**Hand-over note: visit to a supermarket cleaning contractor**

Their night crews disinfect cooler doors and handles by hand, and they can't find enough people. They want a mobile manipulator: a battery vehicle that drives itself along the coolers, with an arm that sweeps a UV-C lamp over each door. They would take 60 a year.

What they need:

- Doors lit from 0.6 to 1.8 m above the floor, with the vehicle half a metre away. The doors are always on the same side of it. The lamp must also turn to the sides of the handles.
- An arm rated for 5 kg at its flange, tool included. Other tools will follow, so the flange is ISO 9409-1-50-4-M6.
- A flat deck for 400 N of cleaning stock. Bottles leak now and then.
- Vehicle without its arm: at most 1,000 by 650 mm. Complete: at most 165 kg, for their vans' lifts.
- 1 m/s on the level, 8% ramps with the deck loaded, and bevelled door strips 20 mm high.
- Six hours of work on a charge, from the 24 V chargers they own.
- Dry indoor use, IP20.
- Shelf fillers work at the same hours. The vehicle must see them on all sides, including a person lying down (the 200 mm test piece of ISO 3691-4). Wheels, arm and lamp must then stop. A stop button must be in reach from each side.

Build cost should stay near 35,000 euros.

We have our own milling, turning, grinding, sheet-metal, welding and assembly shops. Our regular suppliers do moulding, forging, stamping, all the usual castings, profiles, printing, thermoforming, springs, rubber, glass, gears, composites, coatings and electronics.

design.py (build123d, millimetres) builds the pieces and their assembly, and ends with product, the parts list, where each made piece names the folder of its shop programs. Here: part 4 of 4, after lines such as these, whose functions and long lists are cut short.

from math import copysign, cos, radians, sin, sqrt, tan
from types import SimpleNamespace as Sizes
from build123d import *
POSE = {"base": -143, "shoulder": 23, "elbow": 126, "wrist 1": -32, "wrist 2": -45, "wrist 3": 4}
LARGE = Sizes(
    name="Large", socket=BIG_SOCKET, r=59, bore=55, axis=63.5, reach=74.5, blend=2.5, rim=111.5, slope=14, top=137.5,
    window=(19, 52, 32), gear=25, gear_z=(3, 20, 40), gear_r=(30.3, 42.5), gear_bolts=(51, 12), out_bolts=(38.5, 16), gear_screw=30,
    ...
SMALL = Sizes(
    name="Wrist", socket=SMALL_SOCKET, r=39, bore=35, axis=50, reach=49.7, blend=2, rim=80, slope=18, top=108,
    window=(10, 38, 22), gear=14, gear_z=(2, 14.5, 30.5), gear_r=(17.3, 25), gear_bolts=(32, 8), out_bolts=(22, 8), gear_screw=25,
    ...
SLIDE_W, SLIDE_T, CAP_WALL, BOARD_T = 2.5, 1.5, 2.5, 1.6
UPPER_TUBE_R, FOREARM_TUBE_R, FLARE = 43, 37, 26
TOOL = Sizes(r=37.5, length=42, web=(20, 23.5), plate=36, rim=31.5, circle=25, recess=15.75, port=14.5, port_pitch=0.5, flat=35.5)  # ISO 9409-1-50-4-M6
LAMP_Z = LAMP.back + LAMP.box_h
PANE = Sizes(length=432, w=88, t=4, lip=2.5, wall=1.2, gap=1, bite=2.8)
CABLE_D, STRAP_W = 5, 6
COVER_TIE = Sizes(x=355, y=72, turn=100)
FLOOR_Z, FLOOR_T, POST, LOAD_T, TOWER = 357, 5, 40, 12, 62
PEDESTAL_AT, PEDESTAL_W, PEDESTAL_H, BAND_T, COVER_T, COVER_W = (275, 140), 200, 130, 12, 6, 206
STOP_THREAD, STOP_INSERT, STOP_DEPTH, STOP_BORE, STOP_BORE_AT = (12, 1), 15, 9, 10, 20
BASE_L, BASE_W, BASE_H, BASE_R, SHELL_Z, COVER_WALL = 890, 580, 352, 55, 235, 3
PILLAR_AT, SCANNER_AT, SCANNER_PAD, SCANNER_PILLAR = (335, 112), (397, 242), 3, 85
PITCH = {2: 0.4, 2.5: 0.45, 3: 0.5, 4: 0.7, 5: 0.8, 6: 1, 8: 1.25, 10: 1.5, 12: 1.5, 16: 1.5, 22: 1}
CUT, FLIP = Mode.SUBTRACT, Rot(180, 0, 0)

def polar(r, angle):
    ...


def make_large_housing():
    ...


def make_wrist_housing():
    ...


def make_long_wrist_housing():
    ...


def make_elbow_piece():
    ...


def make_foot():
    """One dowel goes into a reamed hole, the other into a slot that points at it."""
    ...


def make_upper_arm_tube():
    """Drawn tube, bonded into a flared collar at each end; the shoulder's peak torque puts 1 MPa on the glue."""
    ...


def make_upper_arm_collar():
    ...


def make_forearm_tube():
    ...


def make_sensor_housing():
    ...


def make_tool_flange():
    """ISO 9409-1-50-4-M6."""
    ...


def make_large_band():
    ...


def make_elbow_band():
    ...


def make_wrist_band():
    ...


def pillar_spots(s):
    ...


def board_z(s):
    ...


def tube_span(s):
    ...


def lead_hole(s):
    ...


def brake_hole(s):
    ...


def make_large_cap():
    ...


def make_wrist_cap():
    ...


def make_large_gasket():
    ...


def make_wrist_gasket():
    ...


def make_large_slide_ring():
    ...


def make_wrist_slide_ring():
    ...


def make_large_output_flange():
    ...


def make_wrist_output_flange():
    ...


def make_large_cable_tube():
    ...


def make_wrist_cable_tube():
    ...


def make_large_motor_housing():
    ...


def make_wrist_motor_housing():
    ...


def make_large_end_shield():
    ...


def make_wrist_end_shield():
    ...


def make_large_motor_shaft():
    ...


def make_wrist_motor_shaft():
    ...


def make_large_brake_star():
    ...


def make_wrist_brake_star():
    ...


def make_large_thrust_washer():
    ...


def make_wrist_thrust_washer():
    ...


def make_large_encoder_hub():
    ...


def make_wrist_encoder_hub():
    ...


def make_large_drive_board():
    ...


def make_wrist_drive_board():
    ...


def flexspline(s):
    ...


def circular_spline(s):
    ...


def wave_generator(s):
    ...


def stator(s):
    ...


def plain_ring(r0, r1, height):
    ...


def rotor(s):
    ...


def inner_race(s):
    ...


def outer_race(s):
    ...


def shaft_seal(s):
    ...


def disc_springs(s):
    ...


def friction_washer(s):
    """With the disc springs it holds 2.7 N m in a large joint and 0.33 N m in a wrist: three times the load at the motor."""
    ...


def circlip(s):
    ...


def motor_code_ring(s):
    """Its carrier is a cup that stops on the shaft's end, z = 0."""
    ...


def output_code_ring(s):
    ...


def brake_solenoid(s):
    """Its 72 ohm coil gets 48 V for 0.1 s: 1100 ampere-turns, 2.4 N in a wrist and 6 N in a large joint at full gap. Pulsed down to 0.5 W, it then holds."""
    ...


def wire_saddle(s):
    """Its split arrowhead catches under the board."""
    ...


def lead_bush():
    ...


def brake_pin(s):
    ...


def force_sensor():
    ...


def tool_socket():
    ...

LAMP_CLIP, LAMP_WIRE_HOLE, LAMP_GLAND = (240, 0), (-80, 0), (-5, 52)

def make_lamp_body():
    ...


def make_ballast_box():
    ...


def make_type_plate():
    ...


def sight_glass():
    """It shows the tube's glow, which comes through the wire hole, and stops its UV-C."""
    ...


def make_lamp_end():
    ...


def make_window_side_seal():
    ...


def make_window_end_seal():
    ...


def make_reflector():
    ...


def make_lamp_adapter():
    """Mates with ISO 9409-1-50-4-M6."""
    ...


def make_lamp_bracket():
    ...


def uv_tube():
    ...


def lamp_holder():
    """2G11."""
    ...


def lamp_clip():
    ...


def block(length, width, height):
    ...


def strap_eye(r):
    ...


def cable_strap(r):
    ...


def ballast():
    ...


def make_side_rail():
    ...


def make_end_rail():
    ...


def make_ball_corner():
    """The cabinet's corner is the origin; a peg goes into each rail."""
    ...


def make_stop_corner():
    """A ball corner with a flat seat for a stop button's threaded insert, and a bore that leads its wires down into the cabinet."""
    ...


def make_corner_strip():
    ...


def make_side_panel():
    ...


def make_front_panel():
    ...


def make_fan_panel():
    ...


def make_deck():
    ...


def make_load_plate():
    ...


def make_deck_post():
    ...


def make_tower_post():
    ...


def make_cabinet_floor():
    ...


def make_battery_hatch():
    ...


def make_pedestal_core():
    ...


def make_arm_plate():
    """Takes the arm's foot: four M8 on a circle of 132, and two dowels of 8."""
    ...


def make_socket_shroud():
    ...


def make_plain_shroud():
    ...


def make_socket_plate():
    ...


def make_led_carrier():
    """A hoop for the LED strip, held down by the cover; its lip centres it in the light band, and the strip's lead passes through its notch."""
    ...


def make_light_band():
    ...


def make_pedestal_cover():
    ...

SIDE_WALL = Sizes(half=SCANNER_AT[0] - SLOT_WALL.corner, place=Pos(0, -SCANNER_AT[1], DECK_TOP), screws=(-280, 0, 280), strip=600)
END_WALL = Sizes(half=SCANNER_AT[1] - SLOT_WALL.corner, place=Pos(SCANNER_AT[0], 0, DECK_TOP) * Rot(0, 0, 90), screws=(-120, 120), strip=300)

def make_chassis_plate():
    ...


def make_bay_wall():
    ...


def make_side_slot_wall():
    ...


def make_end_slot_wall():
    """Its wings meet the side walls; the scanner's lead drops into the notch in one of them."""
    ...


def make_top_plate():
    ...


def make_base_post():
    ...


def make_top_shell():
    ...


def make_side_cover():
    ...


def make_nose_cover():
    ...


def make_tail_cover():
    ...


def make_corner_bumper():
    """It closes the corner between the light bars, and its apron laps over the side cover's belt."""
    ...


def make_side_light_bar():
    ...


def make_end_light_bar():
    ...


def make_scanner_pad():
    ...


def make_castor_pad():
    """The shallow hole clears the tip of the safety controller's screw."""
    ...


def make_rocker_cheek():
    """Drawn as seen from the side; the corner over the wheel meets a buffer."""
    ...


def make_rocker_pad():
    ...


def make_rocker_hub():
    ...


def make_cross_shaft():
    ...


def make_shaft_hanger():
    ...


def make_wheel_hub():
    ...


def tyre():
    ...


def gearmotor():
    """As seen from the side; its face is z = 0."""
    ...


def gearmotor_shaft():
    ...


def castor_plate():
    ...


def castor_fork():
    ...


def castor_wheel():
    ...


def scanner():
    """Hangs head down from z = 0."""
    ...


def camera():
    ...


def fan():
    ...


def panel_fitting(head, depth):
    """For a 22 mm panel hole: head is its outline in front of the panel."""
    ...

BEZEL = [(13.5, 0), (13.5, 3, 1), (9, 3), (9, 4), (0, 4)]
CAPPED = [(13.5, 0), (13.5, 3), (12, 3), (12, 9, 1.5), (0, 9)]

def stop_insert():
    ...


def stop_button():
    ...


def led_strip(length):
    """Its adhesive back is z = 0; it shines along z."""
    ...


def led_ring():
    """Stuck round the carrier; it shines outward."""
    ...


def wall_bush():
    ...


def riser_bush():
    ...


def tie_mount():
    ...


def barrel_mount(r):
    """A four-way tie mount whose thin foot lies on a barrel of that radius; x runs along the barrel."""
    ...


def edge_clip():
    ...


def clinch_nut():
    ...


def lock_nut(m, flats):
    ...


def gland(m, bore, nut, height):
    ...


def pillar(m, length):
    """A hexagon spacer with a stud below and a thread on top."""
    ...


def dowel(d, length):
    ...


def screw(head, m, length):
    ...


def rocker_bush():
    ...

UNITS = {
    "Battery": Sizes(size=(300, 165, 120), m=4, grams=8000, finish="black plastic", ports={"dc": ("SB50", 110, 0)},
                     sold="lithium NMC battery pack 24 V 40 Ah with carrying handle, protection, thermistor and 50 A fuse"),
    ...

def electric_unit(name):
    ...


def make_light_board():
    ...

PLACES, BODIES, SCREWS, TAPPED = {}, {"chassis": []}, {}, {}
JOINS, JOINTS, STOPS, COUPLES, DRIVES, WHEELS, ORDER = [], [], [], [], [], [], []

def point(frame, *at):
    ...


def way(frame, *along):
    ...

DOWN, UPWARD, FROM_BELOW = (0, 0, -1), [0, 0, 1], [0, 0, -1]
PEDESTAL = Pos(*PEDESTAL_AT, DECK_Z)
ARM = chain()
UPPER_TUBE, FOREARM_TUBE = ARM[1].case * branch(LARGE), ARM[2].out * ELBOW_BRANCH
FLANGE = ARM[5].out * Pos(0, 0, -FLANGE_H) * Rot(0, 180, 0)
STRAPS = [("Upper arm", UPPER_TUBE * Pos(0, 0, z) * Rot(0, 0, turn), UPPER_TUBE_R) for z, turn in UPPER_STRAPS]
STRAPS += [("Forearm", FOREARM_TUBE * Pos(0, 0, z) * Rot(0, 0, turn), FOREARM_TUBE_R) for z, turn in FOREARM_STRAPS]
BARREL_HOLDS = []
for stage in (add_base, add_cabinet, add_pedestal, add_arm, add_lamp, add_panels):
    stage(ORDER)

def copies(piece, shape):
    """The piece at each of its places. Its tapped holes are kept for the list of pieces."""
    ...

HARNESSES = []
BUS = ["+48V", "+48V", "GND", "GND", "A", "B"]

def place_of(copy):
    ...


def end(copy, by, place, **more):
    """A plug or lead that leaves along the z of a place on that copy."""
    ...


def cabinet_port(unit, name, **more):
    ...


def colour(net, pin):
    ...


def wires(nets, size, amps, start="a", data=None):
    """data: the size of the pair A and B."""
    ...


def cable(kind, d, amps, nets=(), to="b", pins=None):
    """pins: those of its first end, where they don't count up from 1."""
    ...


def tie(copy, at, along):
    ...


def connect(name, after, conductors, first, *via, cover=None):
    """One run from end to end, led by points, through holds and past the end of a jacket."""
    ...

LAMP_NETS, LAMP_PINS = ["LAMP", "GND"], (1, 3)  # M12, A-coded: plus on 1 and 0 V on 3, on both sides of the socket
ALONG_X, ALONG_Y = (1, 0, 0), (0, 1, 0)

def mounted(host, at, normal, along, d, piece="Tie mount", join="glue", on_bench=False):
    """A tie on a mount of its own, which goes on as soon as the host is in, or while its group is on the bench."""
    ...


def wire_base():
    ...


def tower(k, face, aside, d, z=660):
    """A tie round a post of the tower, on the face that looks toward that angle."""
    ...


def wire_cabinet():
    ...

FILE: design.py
def wire_arm():
    """Each bus is tied next to its plugs: on the saddle where it leaves a cable tube, and on a pillar where it comes in by a branch.
    Its pairs are twisted, with a lay of 25, right up to the plugs. The screen ends in the foot: none bears the joints' bends of 5 mm radius and two full turns."""
    socket = lambda j, ref, **more: {"board": j.board, "ref": ref, "fitted_in_place": True, "keyed": "length", **more}
    trunk = lambda start="a": wires(BUS, "AWG18 silicone", 6.25, start, "AWG22 silicone")
    fine = lambda nets=BUS: wires(nets, "AWG24 silicone", 2.4, data="AWG24 silicone")
    bundle = lambda j: 6.2 if j.name in ("base", "shoulder") else 4

    def up_the_tube(j, ref="J1", **more):
        s, (x, y, height) = j.s, j.s.saddle
        level = board_z(s) + BOARD_T + height + bundle(j) / 2
        return [point(j.case, 0, 0, tube_span(s)[0] - 4), point(j.case, 0, 0, tube_span(s)[1]),
                tie(j.saddle, point(j.case, x, y, level), way(place_of(j.saddle), *ALONG_X)) | more, socket(j, ref, **more)]

    def in_by_the_branch(j):
        s, (x, y) = j.s, pillar_spots(j.s)[-1]
        out, (dx, dy) = (3.4, polar(6, 45)) if s is LARGE else (2.4, polar(4.4, 30))
        return [point(j.case, s.reach - 6, 0, s.axis + 3), point(j.case, s.bore - 3, -5, s.axis + s.window[0] + 4), point(j.case, s.flat + out, y / 2, s.top - 32),
                tie(j.pillars[-1], point(j.case, x + dx, y + dy, s.top - 18), way(j.case)), socket(j, "J2")]

    for j in ARM:
        s = j.s
        lead, terminal = Pos(*lead_hole(s), s.stator[3]), {"out": way(j.case, -1, 0, 0)} if s is LARGE else {}
        connect(f"{j.name} motor", j.board, wires("UVW", "AWG18 silicone" if s is LARGE else "AWG24 silicone", 8.5 if s is LARGE else 2),
                end(j.stator, "lead", lead), point(j.case, *lead_hole(s), board_z(s) + 6), socket(j, "J3", **terminal), cover="twisted")
        connect(f"{j.name} brake", j.board, wires(["+48V", "BRAKE"], "AWG26 silicone", 0.1),
                end(j.brake[0], "lead", Pos(10, 0, s.solenoid[2])), point(j.case, *brake_hole(s), board_z(s) + 8), socket(j, "J4"))
    base, shoulder, elbow, *wrists = ARM
    # The arm's cable is clamped in the foot on the bench; its plug then drops through the pedestal, and comes out again with the arm.
    gland = {"by": "Foot gland-1", "at": point(place_of("Foot gland-1"), 0, 0, 12), "along": UPWARD}
    bared = {"by": "strip", "at": point(place_of("Foot gland-1"), 0, 0, -9), "along": UPWARD}
    connect("base bus", "Foot gland-1", {**cable("6x0.75 screened robot cable, twisted in pairs", 8, 6.25, BUS, "strip"), **trunk("strip")},
            cabinet_port("Arm controller", "arm", after="@foot"), (120, 20, 650), (175, 110, 640), tower(3, 90, -10, 8, 700) | {"after": "@foot"}, point(PEDESTAL, 0, 0, -20),
            gland, bared, *[point(base.out, *polar(r, 50 * k), 5 * k - 25) for k, r in enumerate((16, 25, 16))], *up_the_tube(base, after="@base joint"), cover="twisted")
    connect("shoulder bus", "@shoulder joint", trunk(), *in_by_the_branch(base)[:0:-1], point(shoulder.out, 10, 16, -11), *up_the_tube(shoulder), cover="twisted")
    connect("elbow bus", "@elbow joint", trunk(), *in_by_the_branch(shoulder)[::-1], *in_by_the_branch(elbow), cover="twisted")
    connect("wrist 1 bus", "@wrist 1 joint", fine([net.replace("+48V", "FUSED>+48V") for net in BUS]), *up_the_tube(elbow, "J5")[::-1],
            point(FOREARM_TUBE, 0, 0, -30), *in_by_the_branch(wrists[0]), cover="twisted")
    for before, j in zip(wrists, wrists[1:]):
        connect(f"{j.name} bus", f"@{j.name} joint", fine(), *up_the_tube(before)[::-1], *in_by_the_branch(j), cover="twisted")
    connect("sensor bus", "@tool flange", fine(), end("Force sensor-1", "lead", Pos(0, 0, 1.5 - TOOL.web[1])), *up_the_tube(wrists[2]), cover="twisted")
    connect("tool socket", "@force sensor", wires(["AI_2", "AI_3", "DO_0", "DO_1", "+24V", "DI_0", "DI_1", "GND"], "AWG28 silicone", 0.6),
            end("Tool socket-1", "solder", Pos(0, 0, -5) * FLIP * Rot(0, 0, 90), pitch=1), point(wrists[2].out, 14, 0, -11),
            end("Force sensor-1", "JST SH 8", Pos(7, 0, 1.5 - TOOL.web[1]) * Rot(0, 0, 90)))


def wire_lamp():
    """The outer cable is two silicone wires in a braided sleeve. It is tied to every link, and between two ties hangs a loop
    that is long enough to wind one turn each way round that joint."""
    eyes = [{"by": f"{link} strap-{k % 2 + 1}", "at": point(place, strap_eye(r), 0, 0), "along": way(place)} for k, (link, place, r) in enumerate(STRAPS)]
    ties, gland = [tie(*hold) for hold in BARREL_HOLDS], place_of("Lamp gland-1")
    on_cover = mounted("Pedestal cover-1", (COVER_TIE.x, COVER_TIE.y, point(place_of("Pedestal cover-1"), 0, 0, COVER_T)[2]), UPWARD, (*polar(1, COVER_TIE.turn), 0), CABLE_D)
    pair = [[net, f"a.{pin}", f"b.{k}", f"0.75 mm2 silicone {colour(net, k)}", 1.2] for k, (net, pin) in enumerate(zip(LAMP_NETS, LAMP_PINS), 1)]
    loops = {  # as long as the full turns need
        "base": [(365, 140, 968), (365, 220, 968), (325, 240, 975), (310, 215, 1020)],
        "shoulder": [(360, 95, 1045), (300, 15, 1050), (240, 30, 1160), (215, 100, 1235)],
        "elbow": [(165, 160, 1435), (215, 260, 1450), (225, 370, 1480), (190, 320, 1430)],
        "wrist 1": [(100, 385, 1130), (75, 405, 1085), (0, 405, 1075), (-85, 405, 1100), (-95, 395, 1135)],
        "wrist 2": [(-10, 410, 1205), (35, 445, 1210), (70, 485, 1215), (70, 460, 1225), (20, 415, 1225), (-5, 365, 1230)],
        "wrist 3": [(5, 415, 1275), (50, 465, 1240), (95, 510, 1220), (75, 505, 1240)],
    }
    connect("lamp cable", ties[-1]["tie"], {"wires": pair},
            end("Lamp socket-1", "M12 4", Pos(0, 0, 4), exit=[0.5, 0, 0.87], fitted_in_place=True), (345, 10, 935), (360, 35, 968), on_cover,
            *loops["base"], ties[0], point(ARM[0].case, *polar(70, 175), 100), ties[1],
            *loops["shoulder"], *eyes[:2],
            *loops["elbow"], eyes[2], point(FOREARM_TUBE, *polar(43, 82), 160), eyes[3],
            *loops["wrist 1"], ties[2], *loops["wrist 2"], ties[3],
            *loops["wrist 3"], {"by": "Lamp gland-1", "at": point(gland, 0, 0, 12), "along": way(gland)},
            point(gland, 0, 0, -16), end("Ballast-1", "lead", Pos(-69, -10, 12) * Rot(0, -90, 90)), cover="sleeve")
    connect("tube", "Lamp holder-1", wires(["H1", "H2", "H3", "H4"], "AWG22 silicone 600 V", 0.4), end("Ballast-1", "lead", Pos(-69, 10, 12) * Rot(0, -90, 90)),
            {"by": "tape", "on": "Lamp body-1", "at": point(FLANGE, -10, -5, LAMP_Z - 2.5), "along": way(FLANGE, *ALONG_X)},
            point(FLANGE, *LAMP_WIRE_HOLE, LAMP_Z + 2), end("Lamp holder-1", "spring", Pos(4, 0, 18) * Rot(0, -90, 90), pitch=5))


for stage in (wire_base, wire_cabinet, wire_arm, wire_lamp):
    stage()


# ==== Pieces
AL, AL_SHEET, AL_PROFILE, AL_CAST, STEEL = "aluminium 6061-T6", "aluminium 5052-H32", "aluminium 6063-T6", "aluminium A356", "mild steel S235"
WHITE, DECK_GREY, JOINT_GREY, CAP_BLUE, NAVY = "#e9e9ec paint", "#6c6c6e paint", "#707074 paint", "#8db4dc plastic", "#16204a paint"
STANDARD = {"Cap": "ISO4762", "Button": "ISO7380", "Sunk": "ISO10642", "Set": "ISO4026"}


def made(material, finish, *names):
    return {name: {"folder": name.lower().replace(" ", "_"), "material": material, "finish": finish} for name in names}


def bought(sold, finish, grams, material=None, thread=None, fine=None):
    """thread: the size and the length of a male thread that starts at z = 0."""
    male = [{"male": True, "d": thread[0], "pitch": fine or PITCH[thread[0]], "from": [0, 0, 0], "to": [0, 0, -thread[1]]}] if thread else []
    return {"bought": sold, "finish": finish, "grams": grams, "threads": male, **({"material": material} if material else {})}

def joint_pieces(s):
    n, bore = s.name, f"{2 * s.race[0]:g}"
    gear = f"strain wave reducer SHG-{s.gear}-100 with crossed roller bearing"
    motor = f"frameless servo motor {2 * s.stator[1]} mm 48 V, {'1.5' if s is LARGE else '0.3'} N m"
    brake = f"pin brake solenoid {s.solenoid[0]} mm 72 ohm, 48 V pull-in, 0.5 W holding, spring applied"
    code = f"absolute magnetic nonius ring for {s.encoder}, 32 and 31 pole pairs"
    return {
        **made(AL_CAST, JOINT_GREY, f"{n} housing"), **made("PA12", CAP_BLUE, f"{n} cap"),
        **made("rubber NBR", "black rubber", f"{n} gasket", f"{n} band"), **made("acetal (POM)", "#c4c5c8 plastic", f"{n} slide ring"),
        **made(AL, "aluminium", f"{n} output flange", f"{n} motor housing", f"{n} end shield", f"{n} encoder hub"),
        **made("stainless steel 304", "stainless steel", f"{n} cable tube"), **made("alloy steel 42CrMo4", "steel", f"{n} motor shaft"),
        **made("spring steel", "blackened steel", f"{n} brake star", f"{n} thrust washer"), **made("FR4", "green plastic", f"{n} drive board"),
        **{f"{n} {part}": bought(gear, "steel", grams, "steel") for part, grams in zip(("flexspline", "circular spline", "wave generator"), s.gear_grams)},
        f"{n} stator": bought(motor, "copper", s.motor_grams[0], "steel"), f"{n} rotor": bought(motor, "blackened steel", s.motor_grams[1], "steel"),
        f"{n} inner race": {"bought": "BEARING " + s.bearing}, f"{n} outer race": {"bought": "BEARING " + s.bearing},
        f"{n} shaft seal": bought(f"radial shaft seal {bore}x{2 * s.seal[0]:g}x{s.seal[1]} NBR", "black rubber", 3, "rubber NBR"),
        f"{n} disc springs": {**bought(f"{s.spring[0]} disc springs for shaft {bore}, {s.spring[3]} N at a height of {s.spring_h}", "steel", 6 if s is LARGE else 2, "spring steel"), "flexible": True},
        f"{n} friction washer": bought(f"clutch friction washer, bore {bore}, friction 0.4", "brown plastic", s.gear / 20),
        f"{n} circlip": {**bought(f"circlip DIN 471 {bore}x{s.circlip[2]}", "blackened steel", 2 if s is LARGE else 0.8, "spring steel"), "flexible": True},
        f"{n} motor code ring": bought(f"{code}, on a steel cup for shaft {bore}", "black plastic", 7 if s is LARGE else 5, "steel"),
        f"{n} output code ring": bought(f"{code}, on a steel disc", "black plastic", 5 if s is LARGE else 4, "steel"),
        f"{n} wire saddle": bought(f"snap-in nylon standoff for a cable tie, {s.saddle[2]} high", "white plastic", 0.5),
        f"{n} brake solenoid": bought(brake, "zinc steel", 28 if s is LARGE else 11, "steel"), f"{n} brake pin": bought(brake, "steel", 6.6 if s is LARGE else 1.9, "steel")}


CASTOR, GEARMOTOR = "twin-wheel swivel castor 125 mm, 150 kg", "brushless servo motor 24 V 200 W with 18:1 gearhead, encoder, sin/cos safety encoder and brake"
PILLARS = [(2.5, 14), (2.5, 20), (2.5, 45), (3, 12), (3, 16), (3, 25), (4, SCANNER_PILLAR), (4, 110)]
PIECES = {
    **joint_pieces(LARGE), **joint_pieces(SMALL),
    **made(AL_CAST, JOINT_GREY, "Long wrist housing", "Elbow piece"), **made("rubber NBR", "black rubber", "Elbow band"),
    **made(AL, "aluminium", "Foot", "Upper arm tube", "Upper arm collar", "Forearm tube", "Sensor housing", "Tool flange", "Pedestal core", "Arm plate", "Load plate"),
    **made(AL, "aluminium", "Base post", "Shaft hanger", "Wheel hub", "Castor pad", "Scanner pad"),
    **made(AL, "black paint", "Lamp adapter", "Lamp bracket"), **made("aluminium 1050-H14", "aluminium", "Reflector"),
    **made(AL_PROFILE, NAVY, "Lamp body"), **made(AL_CAST, NAVY, "Ballast box"), **made(AL_SHEET, NAVY, "Lamp end"), **made(AL_SHEET, "aluminium", "Type plate"),
    **made(AL, DECK_GREY, "Deck", "Pedestal cover"), **made(AL_PROFILE, DECK_GREY, "Side rail", "End rail"),
    **made("PA12", "#4c4e56 plastic", "Ball corner", "Stop corner", "Corner bumper"), **made("acetal (POM)", "#2c2c34 plastic", "Socket plate"),
    **made(AL_SHEET, "black paint", "Side slot wall", "End slot wall"), **made("PA12", "white plastic", "LED carrier"),
    **made("silicone", "black rubber", "Window side seal", "Window end seal"),
    **made(AL_PROFILE, WHITE, "Corner strip"), **made(AL_PROFILE, "aluminium", "Deck post", "Tower post"),
    **made(AL_SHEET, WHITE, "Side panel", "Front panel", "Fan panel", "Socket shroud", "Plain shroud", "Cabinet floor", "Battery hatch"),
    **made("acrylic", "#2038ff plastic", "Light band"), **made("acrylic", "#7fe8f8 plastic", "Side light bar", "End light bar"),
    **made(STEEL, "black paint", "Chassis plate", "Bay wall", "Top plate", "Rocker cheek", "Rocker pad", "Rocker hub"),
    **made("steel C45", "steel", "Cross shaft"), **made("ABS", "#e9e9ec plastic", "Top shell", "Side cover"),
    **made("PA12", "#e9e9ec plastic", "Nose cover", "Tail cover"), **made("FR4", "green plastic", "Light board"),
    **{name: bought(u.sold, u.finish, u.grams) for name, u in UNITS.items()},
    **{name: {"bought": f"{STANDARD[head]} M{m}x{length}", "finish": "blackened steel"} for name, (head, m, length) in SCREWS.items()},
    **{f"Pillar M{m}x{length}": bought(f"hexagon spacer M{m}x{length}, male-female", "zinc steel", round(m * m * length / 48, 1), "steel", (m, 5 if m == 3 else 4))
       for m, length in PILLARS},
    "Castor plate": bought(CASTOR, "zinc steel", 300, "steel"), "Castor fork": bought(CASTOR, "black plastic", 300), "Castor wheel": bought(CASTOR, "black plastic", 500),
    "Gearmotor": bought(GEARMOTOR, "black paint", 3100), "Gearmotor shaft": bought(GEARMOTOR, "steel", 200, "steel"),
    "Tyre": bought("press-on polyurethane tyre 125x40 on a steel band, bore 100", "grey plastic", 300),
    "Rocker bush": bought("flanged sintered bronze bush 20x24x16", "bronze", 20, "sintered bronze"),
    "Rocker buffer": bought("self-adhesive rubber buffer 20x3", "black rubber", 1, "rubber"),
    "Floor pad": bought("self-adhesive rubber pad 20x5", "black rubber", 2, "rubber"),
    "End washer": bought("large washer 8.4x28x2", "zinc steel", 9, "steel"),
    "Scanner": bought("compact safety laser scanner 275 degrees 24 V 6 W", "black plastic", 600),
    "Depth camera": bought("stereo depth camera, USB 5 V 2 W", "#30323a plastic", 72),
    "Sonar": bought("ultrasonic proximity sensor M22 24 V 0.5 W", "#e9e9ec plastic", 25, thread=(22, 14)),
    "Charging socket": bought("charging socket 24 V 20 A with cap, 22 mm", "black plastic", 35, thread=(22, 14)),
    "Stop button": bought("miniature emergency stop button 12 mm, short body, head 20, two NC contacts 24 V 1 A", "red plastic", 10,
                          thread=(STOP_THREAD[0], STOP_DEPTH - 1), fine=STOP_THREAD[1]),
    "Start button": bought("lit push button 22 mm 24 V", "#30e050 plastic", 25, thread=(22, 14)),
    "Network socket": bought("RJ45 panel coupler with cap, 22 mm", "black plastic", 20, thread=(22, 14)),
    "USB socket": bought("USB panel coupler with cap, 22 mm", "black plastic", 20, thread=(22, 14)),
    "Lamp socket": bought("M12 panel socket 24 V 4 A, 22 mm", "black plastic", 20, thread=(22, 14)),
    "Panel nut": bought("panel nut M22x1", "black plastic", 2), "Tie mount": bought("self-adhesive cable tie mount 19x19", "black plastic", 1),
    "Clinch nut": {"bought": "CLINCH M4"}, "Gland nut": bought("gland lock nut M12x1.5", "black plastic", 1),
    "Main switch": bought("latching main switch 22 mm 24 V 2 A", "black plastic", 30, thread=(22, 14)),
    "Riser bush": bought("nylon cable bush for a hole of 50", "black plastic", 5),
    "Lead bush": bought("nylon cable bush for a hole of 8", "black plastic", 0.2),
    "Stop insert": bought("bond-in threaded insert M12x1, 15 x 9", "brass", 5, "brass"),
    "Wall bush": bought("nylon cable bush for a hole of 12", "black plastic", 0.3),
    "Edge clip": bought("edge clip for a cable tie, sheet 1 to 3", "black plastic", 0.5),
    "Fan": bought("fan 80x25 24 V 2 W with filter", "black plastic", 90),
    "LED ring": bought("RGB LED strip 24 V 8 W, 655 long, self-adhesive", "white plastic", 20),
    "Side LED strip": bought("RGB LED strip 24 V 8 W, 600 long, self-adhesive", "white plastic", 20),
    "End LED strip": bought("RGB LED strip 24 V 4 W, 300 long, self-adhesive", "white plastic", 10),
    "Foot dowel": {"bought": "ISO2338 8x16"}, "Tool dowel": {"bought": "ISO2338 6x16"},
    "Foot gland": {"bought": "GLAND M16"}, "Lamp gland": {"bought": "GLAND M12", "finish": "black plastic"},
    "Force sensor": bought("six-axis force sensor 100 N 10 N m with tool interface and 120 ohm bus termination, 48 V 2 W", "aluminium", 90, "aluminium"),
    "Tool socket": bought("M8 tool socket, 8 pins, 24 V 1 A, mounting thread M8x0.5", "chrome", 5, thread=(8, 5), fine=TOOL.port_pitch),
    "UV tube": bought("UV-C lamp PL-L 24 W 2G11, shatterproof FEP coat", "clear", 85, "glass"), "Lamp holder": bought("lamp holder 2G11", "white plastic", 25),
    "Lamp clip": {**bought("spring clip for a 2G11 lamp", "stainless steel", 3, "spring steel"), "flexible": True},
    "Sight glass": bought("frosted polycarbonate panel lens for a hole of 8, opaque to UV-C", "#9aa0b4 plastic", 0.4, "PC"),
    "Ballast": bought("electronic ballast 24 V DC for a 24 W UV-C lamp", "white plastic", 150),
    "Quartz window": bought(f"quartz glass {PANE.length}x{PANE.w}x{PANE.t}, edges ground", "clear", 335, "glass"),
    "Large barrel mount": bought("self-adhesive four-way cable tie mount 19x19 for round faces", "black plastic", 2),
    "Wrist barrel mount": bought("self-adhesive four-way cable tie mount 19x19 for round faces", "black plastic", 2),
    "Upper arm strap": bought("cable strap with clip for a tube of 86", "black plastic", 4), "Forearm strap": bought("cable strap with clip for a tube of 74", "black plastic", 4),
}

if __name__ == "__main__":
    assembly = Compound(children=[
        *copies("Chassis plate", make_chassis_plate()),  # Chassis plate
        *copies("Bay wall", make_bay_wall()),  # Bay wall
        *copies("Clinch nut", clinch_nut()),  # Clinch nut
        *copies("Corner bumper", make_corner_bumper()),  # Corner bumper
        *copies("Cap screw M4x10", screw("Cap", 4, 10)),  # Cap screw M4x10
        *copies("Cap screw M4x8", screw("Cap", 4, 8)),  # Cap screw M4x8
        *copies("Base post", make_base_post()),  # Base post
        *copies("Cap screw M10x25", screw("Cap", 10, 25)),  # Cap screw M10x25
        *copies("Shaft hanger", make_shaft_hanger()),  # Shaft hanger
        *copies("Cap screw M8x20", screw("Cap", 8, 20)),  # Cap screw M8x20
        *copies("Cross shaft", make_cross_shaft()),  # Cross shaft
        *copies("Set screw M6x12", screw("Set", 6, 12)),  # Set screw M6x12
        *copies("Castor pad", make_castor_pad()),  # Castor pad
        *copies("Castor plate", castor_plate()),  # Castor plate
        *copies("Castor fork", castor_fork()),  # Castor fork
        *copies("Castor wheel", castor_wheel()),  # Castor wheel
        *copies("Cap screw M8x16", screw("Cap", 8, 16)),  # Cap screw M8x16
        *copies("Cap screw M8x12", screw("Cap", 8, 12)),  # Cap screw M8x12
        *copies("Rocker buffer", plain_ring(0, 10, 3)),  # Rocker buffer
        *copies("Rocker cheek", make_rocker_cheek()),  # Rocker cheek
        *copies("Rocker pad", make_rocker_pad()),  # Rocker pad
        *copies("Rocker hub", make_rocker_hub()),  # Rocker hub
        *copies("Rocker bush", rocker_bush()),  # Rocker bush
        *copies("Gearmotor", gearmotor()),  # Gearmotor
        *copies("Gearmotor shaft", gearmotor_shaft()),  # Gearmotor shaft
        *copies("Cap screw M6x20", screw("Cap", 6, 20)),  # Cap screw M6x20
        *copies("Wheel hub", make_wheel_hub()),  # Wheel hub
        *copies("Tyre", tyre()),  # Tyre
        *copies("End washer", plain_ring(4.2, 14, 2)),  # End washer
        *copies("Battery", electric_unit("Battery")),  # Battery
        *copies("Cap screw M4x6", screw("Cap", 4, 6)),  # Cap screw M4x6
        *copies("Fuse module", electric_unit("Fuse module")),  # Fuse module
        *copies("Contactor", electric_unit("Contactor")),  # Contactor
        *copies("Wheel controller", electric_unit("Wheel controller")),  # Wheel controller
        *copies("Computer", electric_unit("Computer")),  # Computer
        *copies("Router", electric_unit("Router")),  # Router
        *copies("Safety controller", electric_unit("Safety controller")),  # Safety controller
        *copies("Pillar M3x12", pillar(3, 12)),  # Pillar M3x12
        *copies("Light board", make_light_board()),  # Light board
        *copies("Button screw M3x6", screw("Button", 3, 6)),  # Button screw M3x6
        *copies("Side slot wall", make_side_slot_wall()),  # Side slot wall
        *copies("End slot wall", make_end_slot_wall()),  # End slot wall
        *copies("Wall bush", wall_bush()),  # Wall bush
        *copies("Button screw M4x6", screw("Button", 4, 6)),  # Button screw M4x6
        *copies("Side cover", make_side_cover()),  # Side cover
        *copies("Sonar", panel_fitting(BEZEL, 22)),  # Sonar
        *copies("Panel nut", lock_nut(22, 25)),  # Panel nut
        *copies("Button screw M4x8", screw("Button", 4, 8)),  # Button screw M4x8
        *copies("Nose cover", make_nose_cover()),  # Nose cover
        *copies("Depth camera", camera()),  # Depth camera
        *copies("Button screw M3x8", screw("Button", 3, 8)),  # Button screw M3x8
        *copies("Tail cover", make_tail_cover()),  # Tail cover
        *copies("Main switch", panel_fitting(CAPPED, 24)),  # Main switch
        *copies("Charging socket", panel_fitting(CAPPED, 24)),  # Charging socket
        *copies("Top plate", make_top_plate()),  # Top plate
        *copies("Scanner pad", make_scanner_pad()),  # Scanner pad
        *copies("Scanner", scanner()),  # Scanner
        *copies("Sunk screw M4x25", screw("Sunk", 4, 25)),  # Sunk screw M4x25
        *copies("Pillar M4x85", pillar(4, SCANNER_PILLAR)),  # Pillar M4x85
        *copies("Sunk screw M4x12", screw("Sunk", 4, 12)),  # Sunk screw M4x12
        *copies("Pillar M4x110", pillar(4, 110)),  # Pillar M4x110
        *copies("Side light bar", make_side_light_bar()),  # Side light bar
        *copies("Button screw M4x25", screw("Button", 4, 25)),  # Button screw M4x25
        *copies("Side LED strip", led_strip(SIDE_WALL.strip)),  # Side LED strip
        *copies("End light bar", make_end_light_bar()),  # End light bar
        *copies("End LED strip", led_strip(END_WALL.strip)),  # End LED strip
        *copies("Sunk screw M4x10", screw("Sunk", 4, 10)),  # Sunk screw M4x10
        *copies("Top shell", make_top_shell()),  # Top shell
        *copies("Cabinet floor", make_cabinet_floor()),  # Cabinet floor
        *copies("Floor pad", plain_ring(0, 10, FLOOR_Z - BASE_H)),  # Floor pad
        *copies("Battery hatch", make_battery_hatch()),  # Battery hatch
        *copies("Stabiliser", electric_unit("Stabiliser")),  # Stabiliser
        *copies("Lamp relay", electric_unit("Lamp relay")),  # Lamp relay
        *copies("Link charger", electric_unit("Link charger")),  # Link charger
        *copies("Riser bush", riser_bush()),  # Riser bush
        *copies("Deck post", make_deck_post()),  # Deck post
        *copies("Tower post", make_tower_post()),  # Tower post
        *copies("Button screw M8x20", screw("Button", 8, 20)),  # Button screw M8x20
        *copies("Corner strip", make_corner_strip()),  # Corner strip
        *copies("Button screw M5x16", screw("Button", 5, 16)),  # Button screw M5x16
        *copies("Converter", electric_unit("Converter")),  # Converter
        *copies("Arm controller", electric_unit("Arm controller")),  # Arm controller
        *copies("Load plate", make_load_plate()),  # Load plate
        *copies("Sunk screw M8x25", screw("Sunk", 8, 25)),  # Sunk screw M8x25
        *copies("Deck", make_deck()),  # Deck
        *copies("Side rail", make_side_rail()),  # Side rail
        *copies("End rail", make_end_rail()),  # End rail
        *copies("Ball corner", make_ball_corner()),  # Ball corner
        *copies("Stop corner", make_stop_corner()),  # Stop corner
        *copies("Pedestal core", make_pedestal_core()),  # Pedestal core
        *copies("Cap screw M6x35", screw("Cap", 6, 35)),  # Cap screw M6x35
        *copies("Arm plate", make_arm_plate()),  # Arm plate
        *copies("Socket shroud", make_socket_shroud()),  # Socket shroud
        *copies("Stop insert", stop_insert()),  # Stop insert
        *copies("Stop button", stop_button()),  # Stop button
        *copies("Socket plate", make_socket_plate()),  # Socket plate
        *copies("Network socket", panel_fitting(CAPPED, 16)),  # Network socket
        *copies("USB socket", panel_fitting(CAPPED, 16)),  # USB socket
        *copies("Start button", panel_fitting(BEZEL, 16)),  # Start button
        *copies("Lamp socket", panel_fitting(BEZEL, 16)),  # Lamp socket
        *copies("Plain shroud", make_plain_shroud()),  # Plain shroud
        *copies("Light band", make_light_band()),  # Light band
        *copies("LED carrier", make_led_carrier()),  # LED carrier
        *copies("LED ring", led_ring()),  # LED ring
        *copies("Pedestal cover", make_pedestal_cover()),  # Pedestal cover
        *copies("Foot dowel", dowel(8, 16)),  # Foot dowel
        *copies("Foot", make_foot()),  # Foot
        *copies("Foot gland", gland(16, 8, 21.2, 25)),  # Foot gland
        *copies("Cap screw M8x25", screw("Cap", 8, 25)),  # Cap screw M8x25
        *copies("Large housing", make_large_housing()),  # Large housing
        *copies("Large slide ring", make_large_slide_ring()),  # Large slide ring
        *copies("Large motor housing", make_large_motor_housing()),  # Large motor housing
        *copies("Large shaft seal", shaft_seal(LARGE)),  # Large shaft seal
        *copies("Large stator", stator(LARGE)),  # Large stator
        *copies("Large motor shaft", make_large_motor_shaft()),  # Large motor shaft
        *copies("Large rotor", rotor(LARGE)),  # Large rotor
        *copies("Large inner race", inner_race(LARGE)),  # Large inner race
        *copies("Large outer race", outer_race(LARGE)),  # Large outer race
        *copies("Large end shield", make_large_end_shield()),  # Large end shield
        *copies("Cap screw M3x10", screw("Cap", 3, 10)),  # Cap screw M3x10
        *copies("Lead bush", lead_bush()),  # Lead bush
        *copies("Large disc springs", disc_springs(LARGE)),  # Large disc springs
        *copies("Large brake star", make_large_brake_star()),  # Large brake star
        *copies("Large friction washer", friction_washer(LARGE)),  # Large friction washer
        *copies("Large motor code ring", motor_code_ring(LARGE)),  # Large motor code ring
        *copies("Large brake solenoid", brake_solenoid(LARGE)),  # Large brake solenoid
        *copies("Large brake pin", brake_pin(LARGE)),  # Large brake pin
        *copies("Large thrust washer", make_large_thrust_washer()),  # Large thrust washer
        *copies("Large circlip", circlip(LARGE)),  # Large circlip
        *copies("Large encoder hub", make_large_encoder_hub()),  # Large encoder hub
        *copies("Large wire saddle", wire_saddle(LARGE)),  # Large wire saddle
        *copies("Cap screw M3x8", screw("Cap", 3, 8)),  # Cap screw M3x8
        *copies("Set screw M3x4", screw("Set", 3, 4)),  # Set screw M3x4
        *copies("Pillar M3x16", pillar(3, 16)),  # Pillar M3x16
        *copies("Pillar M2.5x14", pillar(2.5, 14)),  # Pillar M2.5x14
        *copies("Cap screw M2x5", screw("Cap", 2, 5)),  # Cap screw M2x5
        *copies("Large drive board", make_large_drive_board()),  # Large drive board
        *copies("Pillar M3x25", pillar(3, 25)),  # Pillar M3x25
        *copies("Large wave generator", wave_generator(LARGE)),  # Large wave generator
        *copies("Large flexspline", flexspline(LARGE)),  # Large flexspline
        *copies("Large circular spline", circular_spline(LARGE)),  # Large circular spline
        *copies("Cap screw M4x30", screw("Cap", 4, 30)),  # Cap screw M4x30
        *copies("Large output flange", make_large_output_flange()),  # Large output flange
        *copies("Large cable tube", make_large_cable_tube()),  # Large cable tube
        *copies("Cap screw M4x12", screw("Cap", 4, 12)),  # Cap screw M4x12
        *copies("Large output code ring", output_code_ring(LARGE)),  # Large output code ring
        *copies("Large band", make_large_band()),  # Large band
        *copies("Upper arm tube", make_upper_arm_tube()),  # Upper arm tube
        *copies("Upper arm collar", make_upper_arm_collar()),  # Upper arm collar
        *copies("Elbow piece", make_elbow_piece()),  # Elbow piece
        *copies("Forearm tube", make_forearm_tube()),  # Forearm tube
        *copies("Elbow band", make_elbow_band()),  # Elbow band
        *copies("Long wrist housing", make_long_wrist_housing()),  # Long wrist housing
        *copies("Wrist slide ring", make_wrist_slide_ring()),  # Wrist slide ring
        *copies("Wrist motor housing", make_wrist_motor_housing()),  # Wrist motor housing
        *copies("Wrist shaft seal", shaft_seal(SMALL)),  # Wrist shaft seal
        *copies("Wrist stator", stator(SMALL)),  # Wrist stator
        *copies("Wrist motor shaft", make_wrist_motor_shaft()),  # Wrist motor shaft
        *copies("Wrist rotor", rotor(SMALL)),  # Wrist rotor
        *copies("Wrist inner race", inner_race(SMALL)),  # Wrist inner race
        *copies("Wrist outer race", outer_race(SMALL)),  # Wrist outer race
        *copies("Wrist end shield", make_wrist_end_shield()),  # Wrist end shield
        *copies("Cap screw M2.5x8", screw("Cap", 2.5, 8)),  # Cap screw M2.5x8
        *copies("Wrist disc springs", disc_springs(SMALL)),  # Wrist disc springs
        *copies("Wrist brake star", make_wrist_brake_star()),  # Wrist brake star
        *copies("Wrist friction washer", friction_washer(SMALL)),  # Wrist friction washer
        *copies("Wrist motor code ring", motor_code_ring(SMALL)),  # Wrist motor code ring
        *copies("Wrist brake solenoid", brake_solenoid(SMALL)),  # Wrist brake solenoid
        *copies("Wrist brake pin", brake_pin(SMALL)),  # Wrist brake pin
        *copies("Wrist thrust washer", make_wrist_thrust_washer()),  # Wrist thrust washer
        *copies("Wrist circlip", circlip(SMALL)),  # Wrist circlip
        *copies("Wrist encoder hub", make_wrist_encoder_hub()),  # Wrist encoder hub
        *copies("Wrist wire saddle", wire_saddle(SMALL)),  # Wrist wire saddle
        *copies("Wrist drive board", make_wrist_drive_board()),  # Wrist drive board
        *copies("Pillar M2.5x45", pillar(2.5, 45)),  # Pillar M2.5x45
        *copies("Wrist wave generator", wave_generator(SMALL)),  # Wrist wave generator
        *copies("Wrist flexspline", flexspline(SMALL)),  # Wrist flexspline
        *copies("Wrist circular spline", circular_spline(SMALL)),  # Wrist circular spline
        *copies("Cap screw M3x25", screw("Cap", 3, 25)),  # Cap screw M3x25
        *copies("Wrist output flange", make_wrist_output_flange()),  # Wrist output flange
        *copies("Wrist cable tube", make_wrist_cable_tube()),  # Wrist cable tube
        *copies("Wrist output code ring", output_code_ring(SMALL)),  # Wrist output code ring
        *copies("Sunk screw M3x8", screw("Sunk", 3, 8)),  # Sunk screw M3x8
        *copies("Wrist band", make_wrist_band()),  # Wrist band
        *copies("Wrist housing", make_wrist_housing()),  # Wrist housing
        *copies("Pillar M2.5x20", pillar(2.5, 20)),  # Pillar M2.5x20
        *copies("Sensor housing", make_sensor_housing()),  # Sensor housing
        *copies("Tool socket", tool_socket()),  # Tool socket
        *copies("Force sensor", force_sensor()),  # Force sensor
        *copies("Tool flange", make_tool_flange()),  # Tool flange
        *copies("Cap screw M3x16", screw("Cap", 3, 16)),  # Cap screw M3x16
        *copies("Large gasket", make_large_gasket()),  # Large gasket
        *copies("Large cap", make_large_cap()),  # Large cap
        *copies("Wrist gasket", make_wrist_gasket()),  # Wrist gasket
        *copies("Wrist cap", make_wrist_cap()),  # Wrist cap
        *copies("Button screw M2.5x8", screw("Button", 2.5, 8)),  # Button screw M2.5x8
        *copies("Lamp body", make_lamp_body()),  # Lamp body
        *copies("Ballast", ballast()),  # Ballast
        *copies("Button screw M3x5", screw("Button", 3, 5)),  # Button screw M3x5
        *copies("Lamp holder", lamp_holder()),  # Lamp holder
        *copies("Ballast box", make_ballast_box()),  # Ballast box
        *copies("Reflector", make_reflector()),  # Reflector
        *copies("Lamp clip", lamp_clip()),  # Lamp clip
        *copies("UV tube", uv_tube()),  # UV tube
        *copies("Quartz window", block(PANE.length, PANE.w, PANE.t)),  # Quartz window
        *copies("Window side seal", make_window_side_seal()),  # Window side seal
        *copies("Window end seal", make_window_end_seal()),  # Window end seal
        *copies("Lamp end", make_lamp_end()),  # Lamp end
        *copies("Type plate", make_type_plate()),  # Type plate
        *copies("Sight glass", sight_glass()),  # Sight glass
        *copies("Lamp gland", gland(12, CABLE_D, 16.7, 22)),  # Lamp gland
        *copies("Gland nut", lock_nut(12, 15)),  # Gland nut
        *copies("Button screw M3x10", screw("Button", 3, 10)),  # Button screw M3x10
        *copies("Tool dowel", dowel(6, 16)),  # Tool dowel
        *copies("Lamp adapter", make_lamp_adapter()),  # Lamp adapter
        *copies("Lamp bracket", make_lamp_bracket()),  # Lamp bracket
        *copies("Sunk screw M6x35", screw("Sunk", 6, 35)),  # Sunk screw M6x35
        *copies("Button screw M6x16", screw("Button", 6, 16)),  # Button screw M6x16
        *copies("Upper arm strap", cable_strap(UPPER_TUBE_R)),  # Upper arm strap
        *copies("Forearm strap", cable_strap(FOREARM_TUBE_R)),  # Forearm strap
        *copies("Side panel", make_side_panel()),  # Side panel
        *copies("Fan panel", make_fan_panel()),  # Fan panel
        *copies("Fan", fan()),  # Fan
        *copies("Front panel", make_front_panel()),  # Front panel
        *copies("Edge clip", edge_clip()),  # Edge clip
        *copies("Tie mount", tie_mount()),  # Tie mount
        *copies("Large barrel mount", barrel_mount(LARGE.r)),  # Large barrel mount
        *copies("Wrist barrel mount", barrel_mount(SMALL.r)),  # Wrist barrel mount
    ])
    for piece, entry in PIECES.items():
        if TAPPED[piece]:
            entry["threads"] = entry.get("threads", []) + TAPPED[piece]

    product = {
        "name": "Mobile manipulator with UV-C lamp",
        "yearly": 60,
        "pieces": PIECES,
        "bodies": BODIES,
        "joins": JOINS,
        "joints": JOINTS,
        "stops": STOPS,
        "couples": COUPLES,
        "drives": DRIVES,
        "tools": [{"on": "Tool flange-1", "at": point(FLANGE), "payload_kg": 5}],
        "rolls": {"along": [1, 0, 0], "wheels": WHEELS},
        "harnesses": HARNESSES,
        "order": ORDER,
        "carries": [{"on": ["Deck-1"], "newtons": 400}],
        "show": [
            {"move": {"shoulder": -4, "elbow": -32, "wrist 1": -36, "wrist 3": 30}, "seconds": 1.2},
            {"move": {"shoulder": 0, "elbow": 0, "wrist 1": 0, "wrist 3": 0}, "seconds": 1.2},
            {"move": {"base": 44, "shoulder": 18, "elbow": -20, "wrist 1": -92, "wrist 2": -45, "wrist 3": 90}, "seconds": 1.6},
            {"move": {"roll": -700}, "seconds": 1.6},
            {"move": {name: 0 for name in POSE}, "seconds": 1.6},
        ],
        "spec": {"grams": 146000, "volts": 24, "ip": 20, "run_hours": 6},
    }
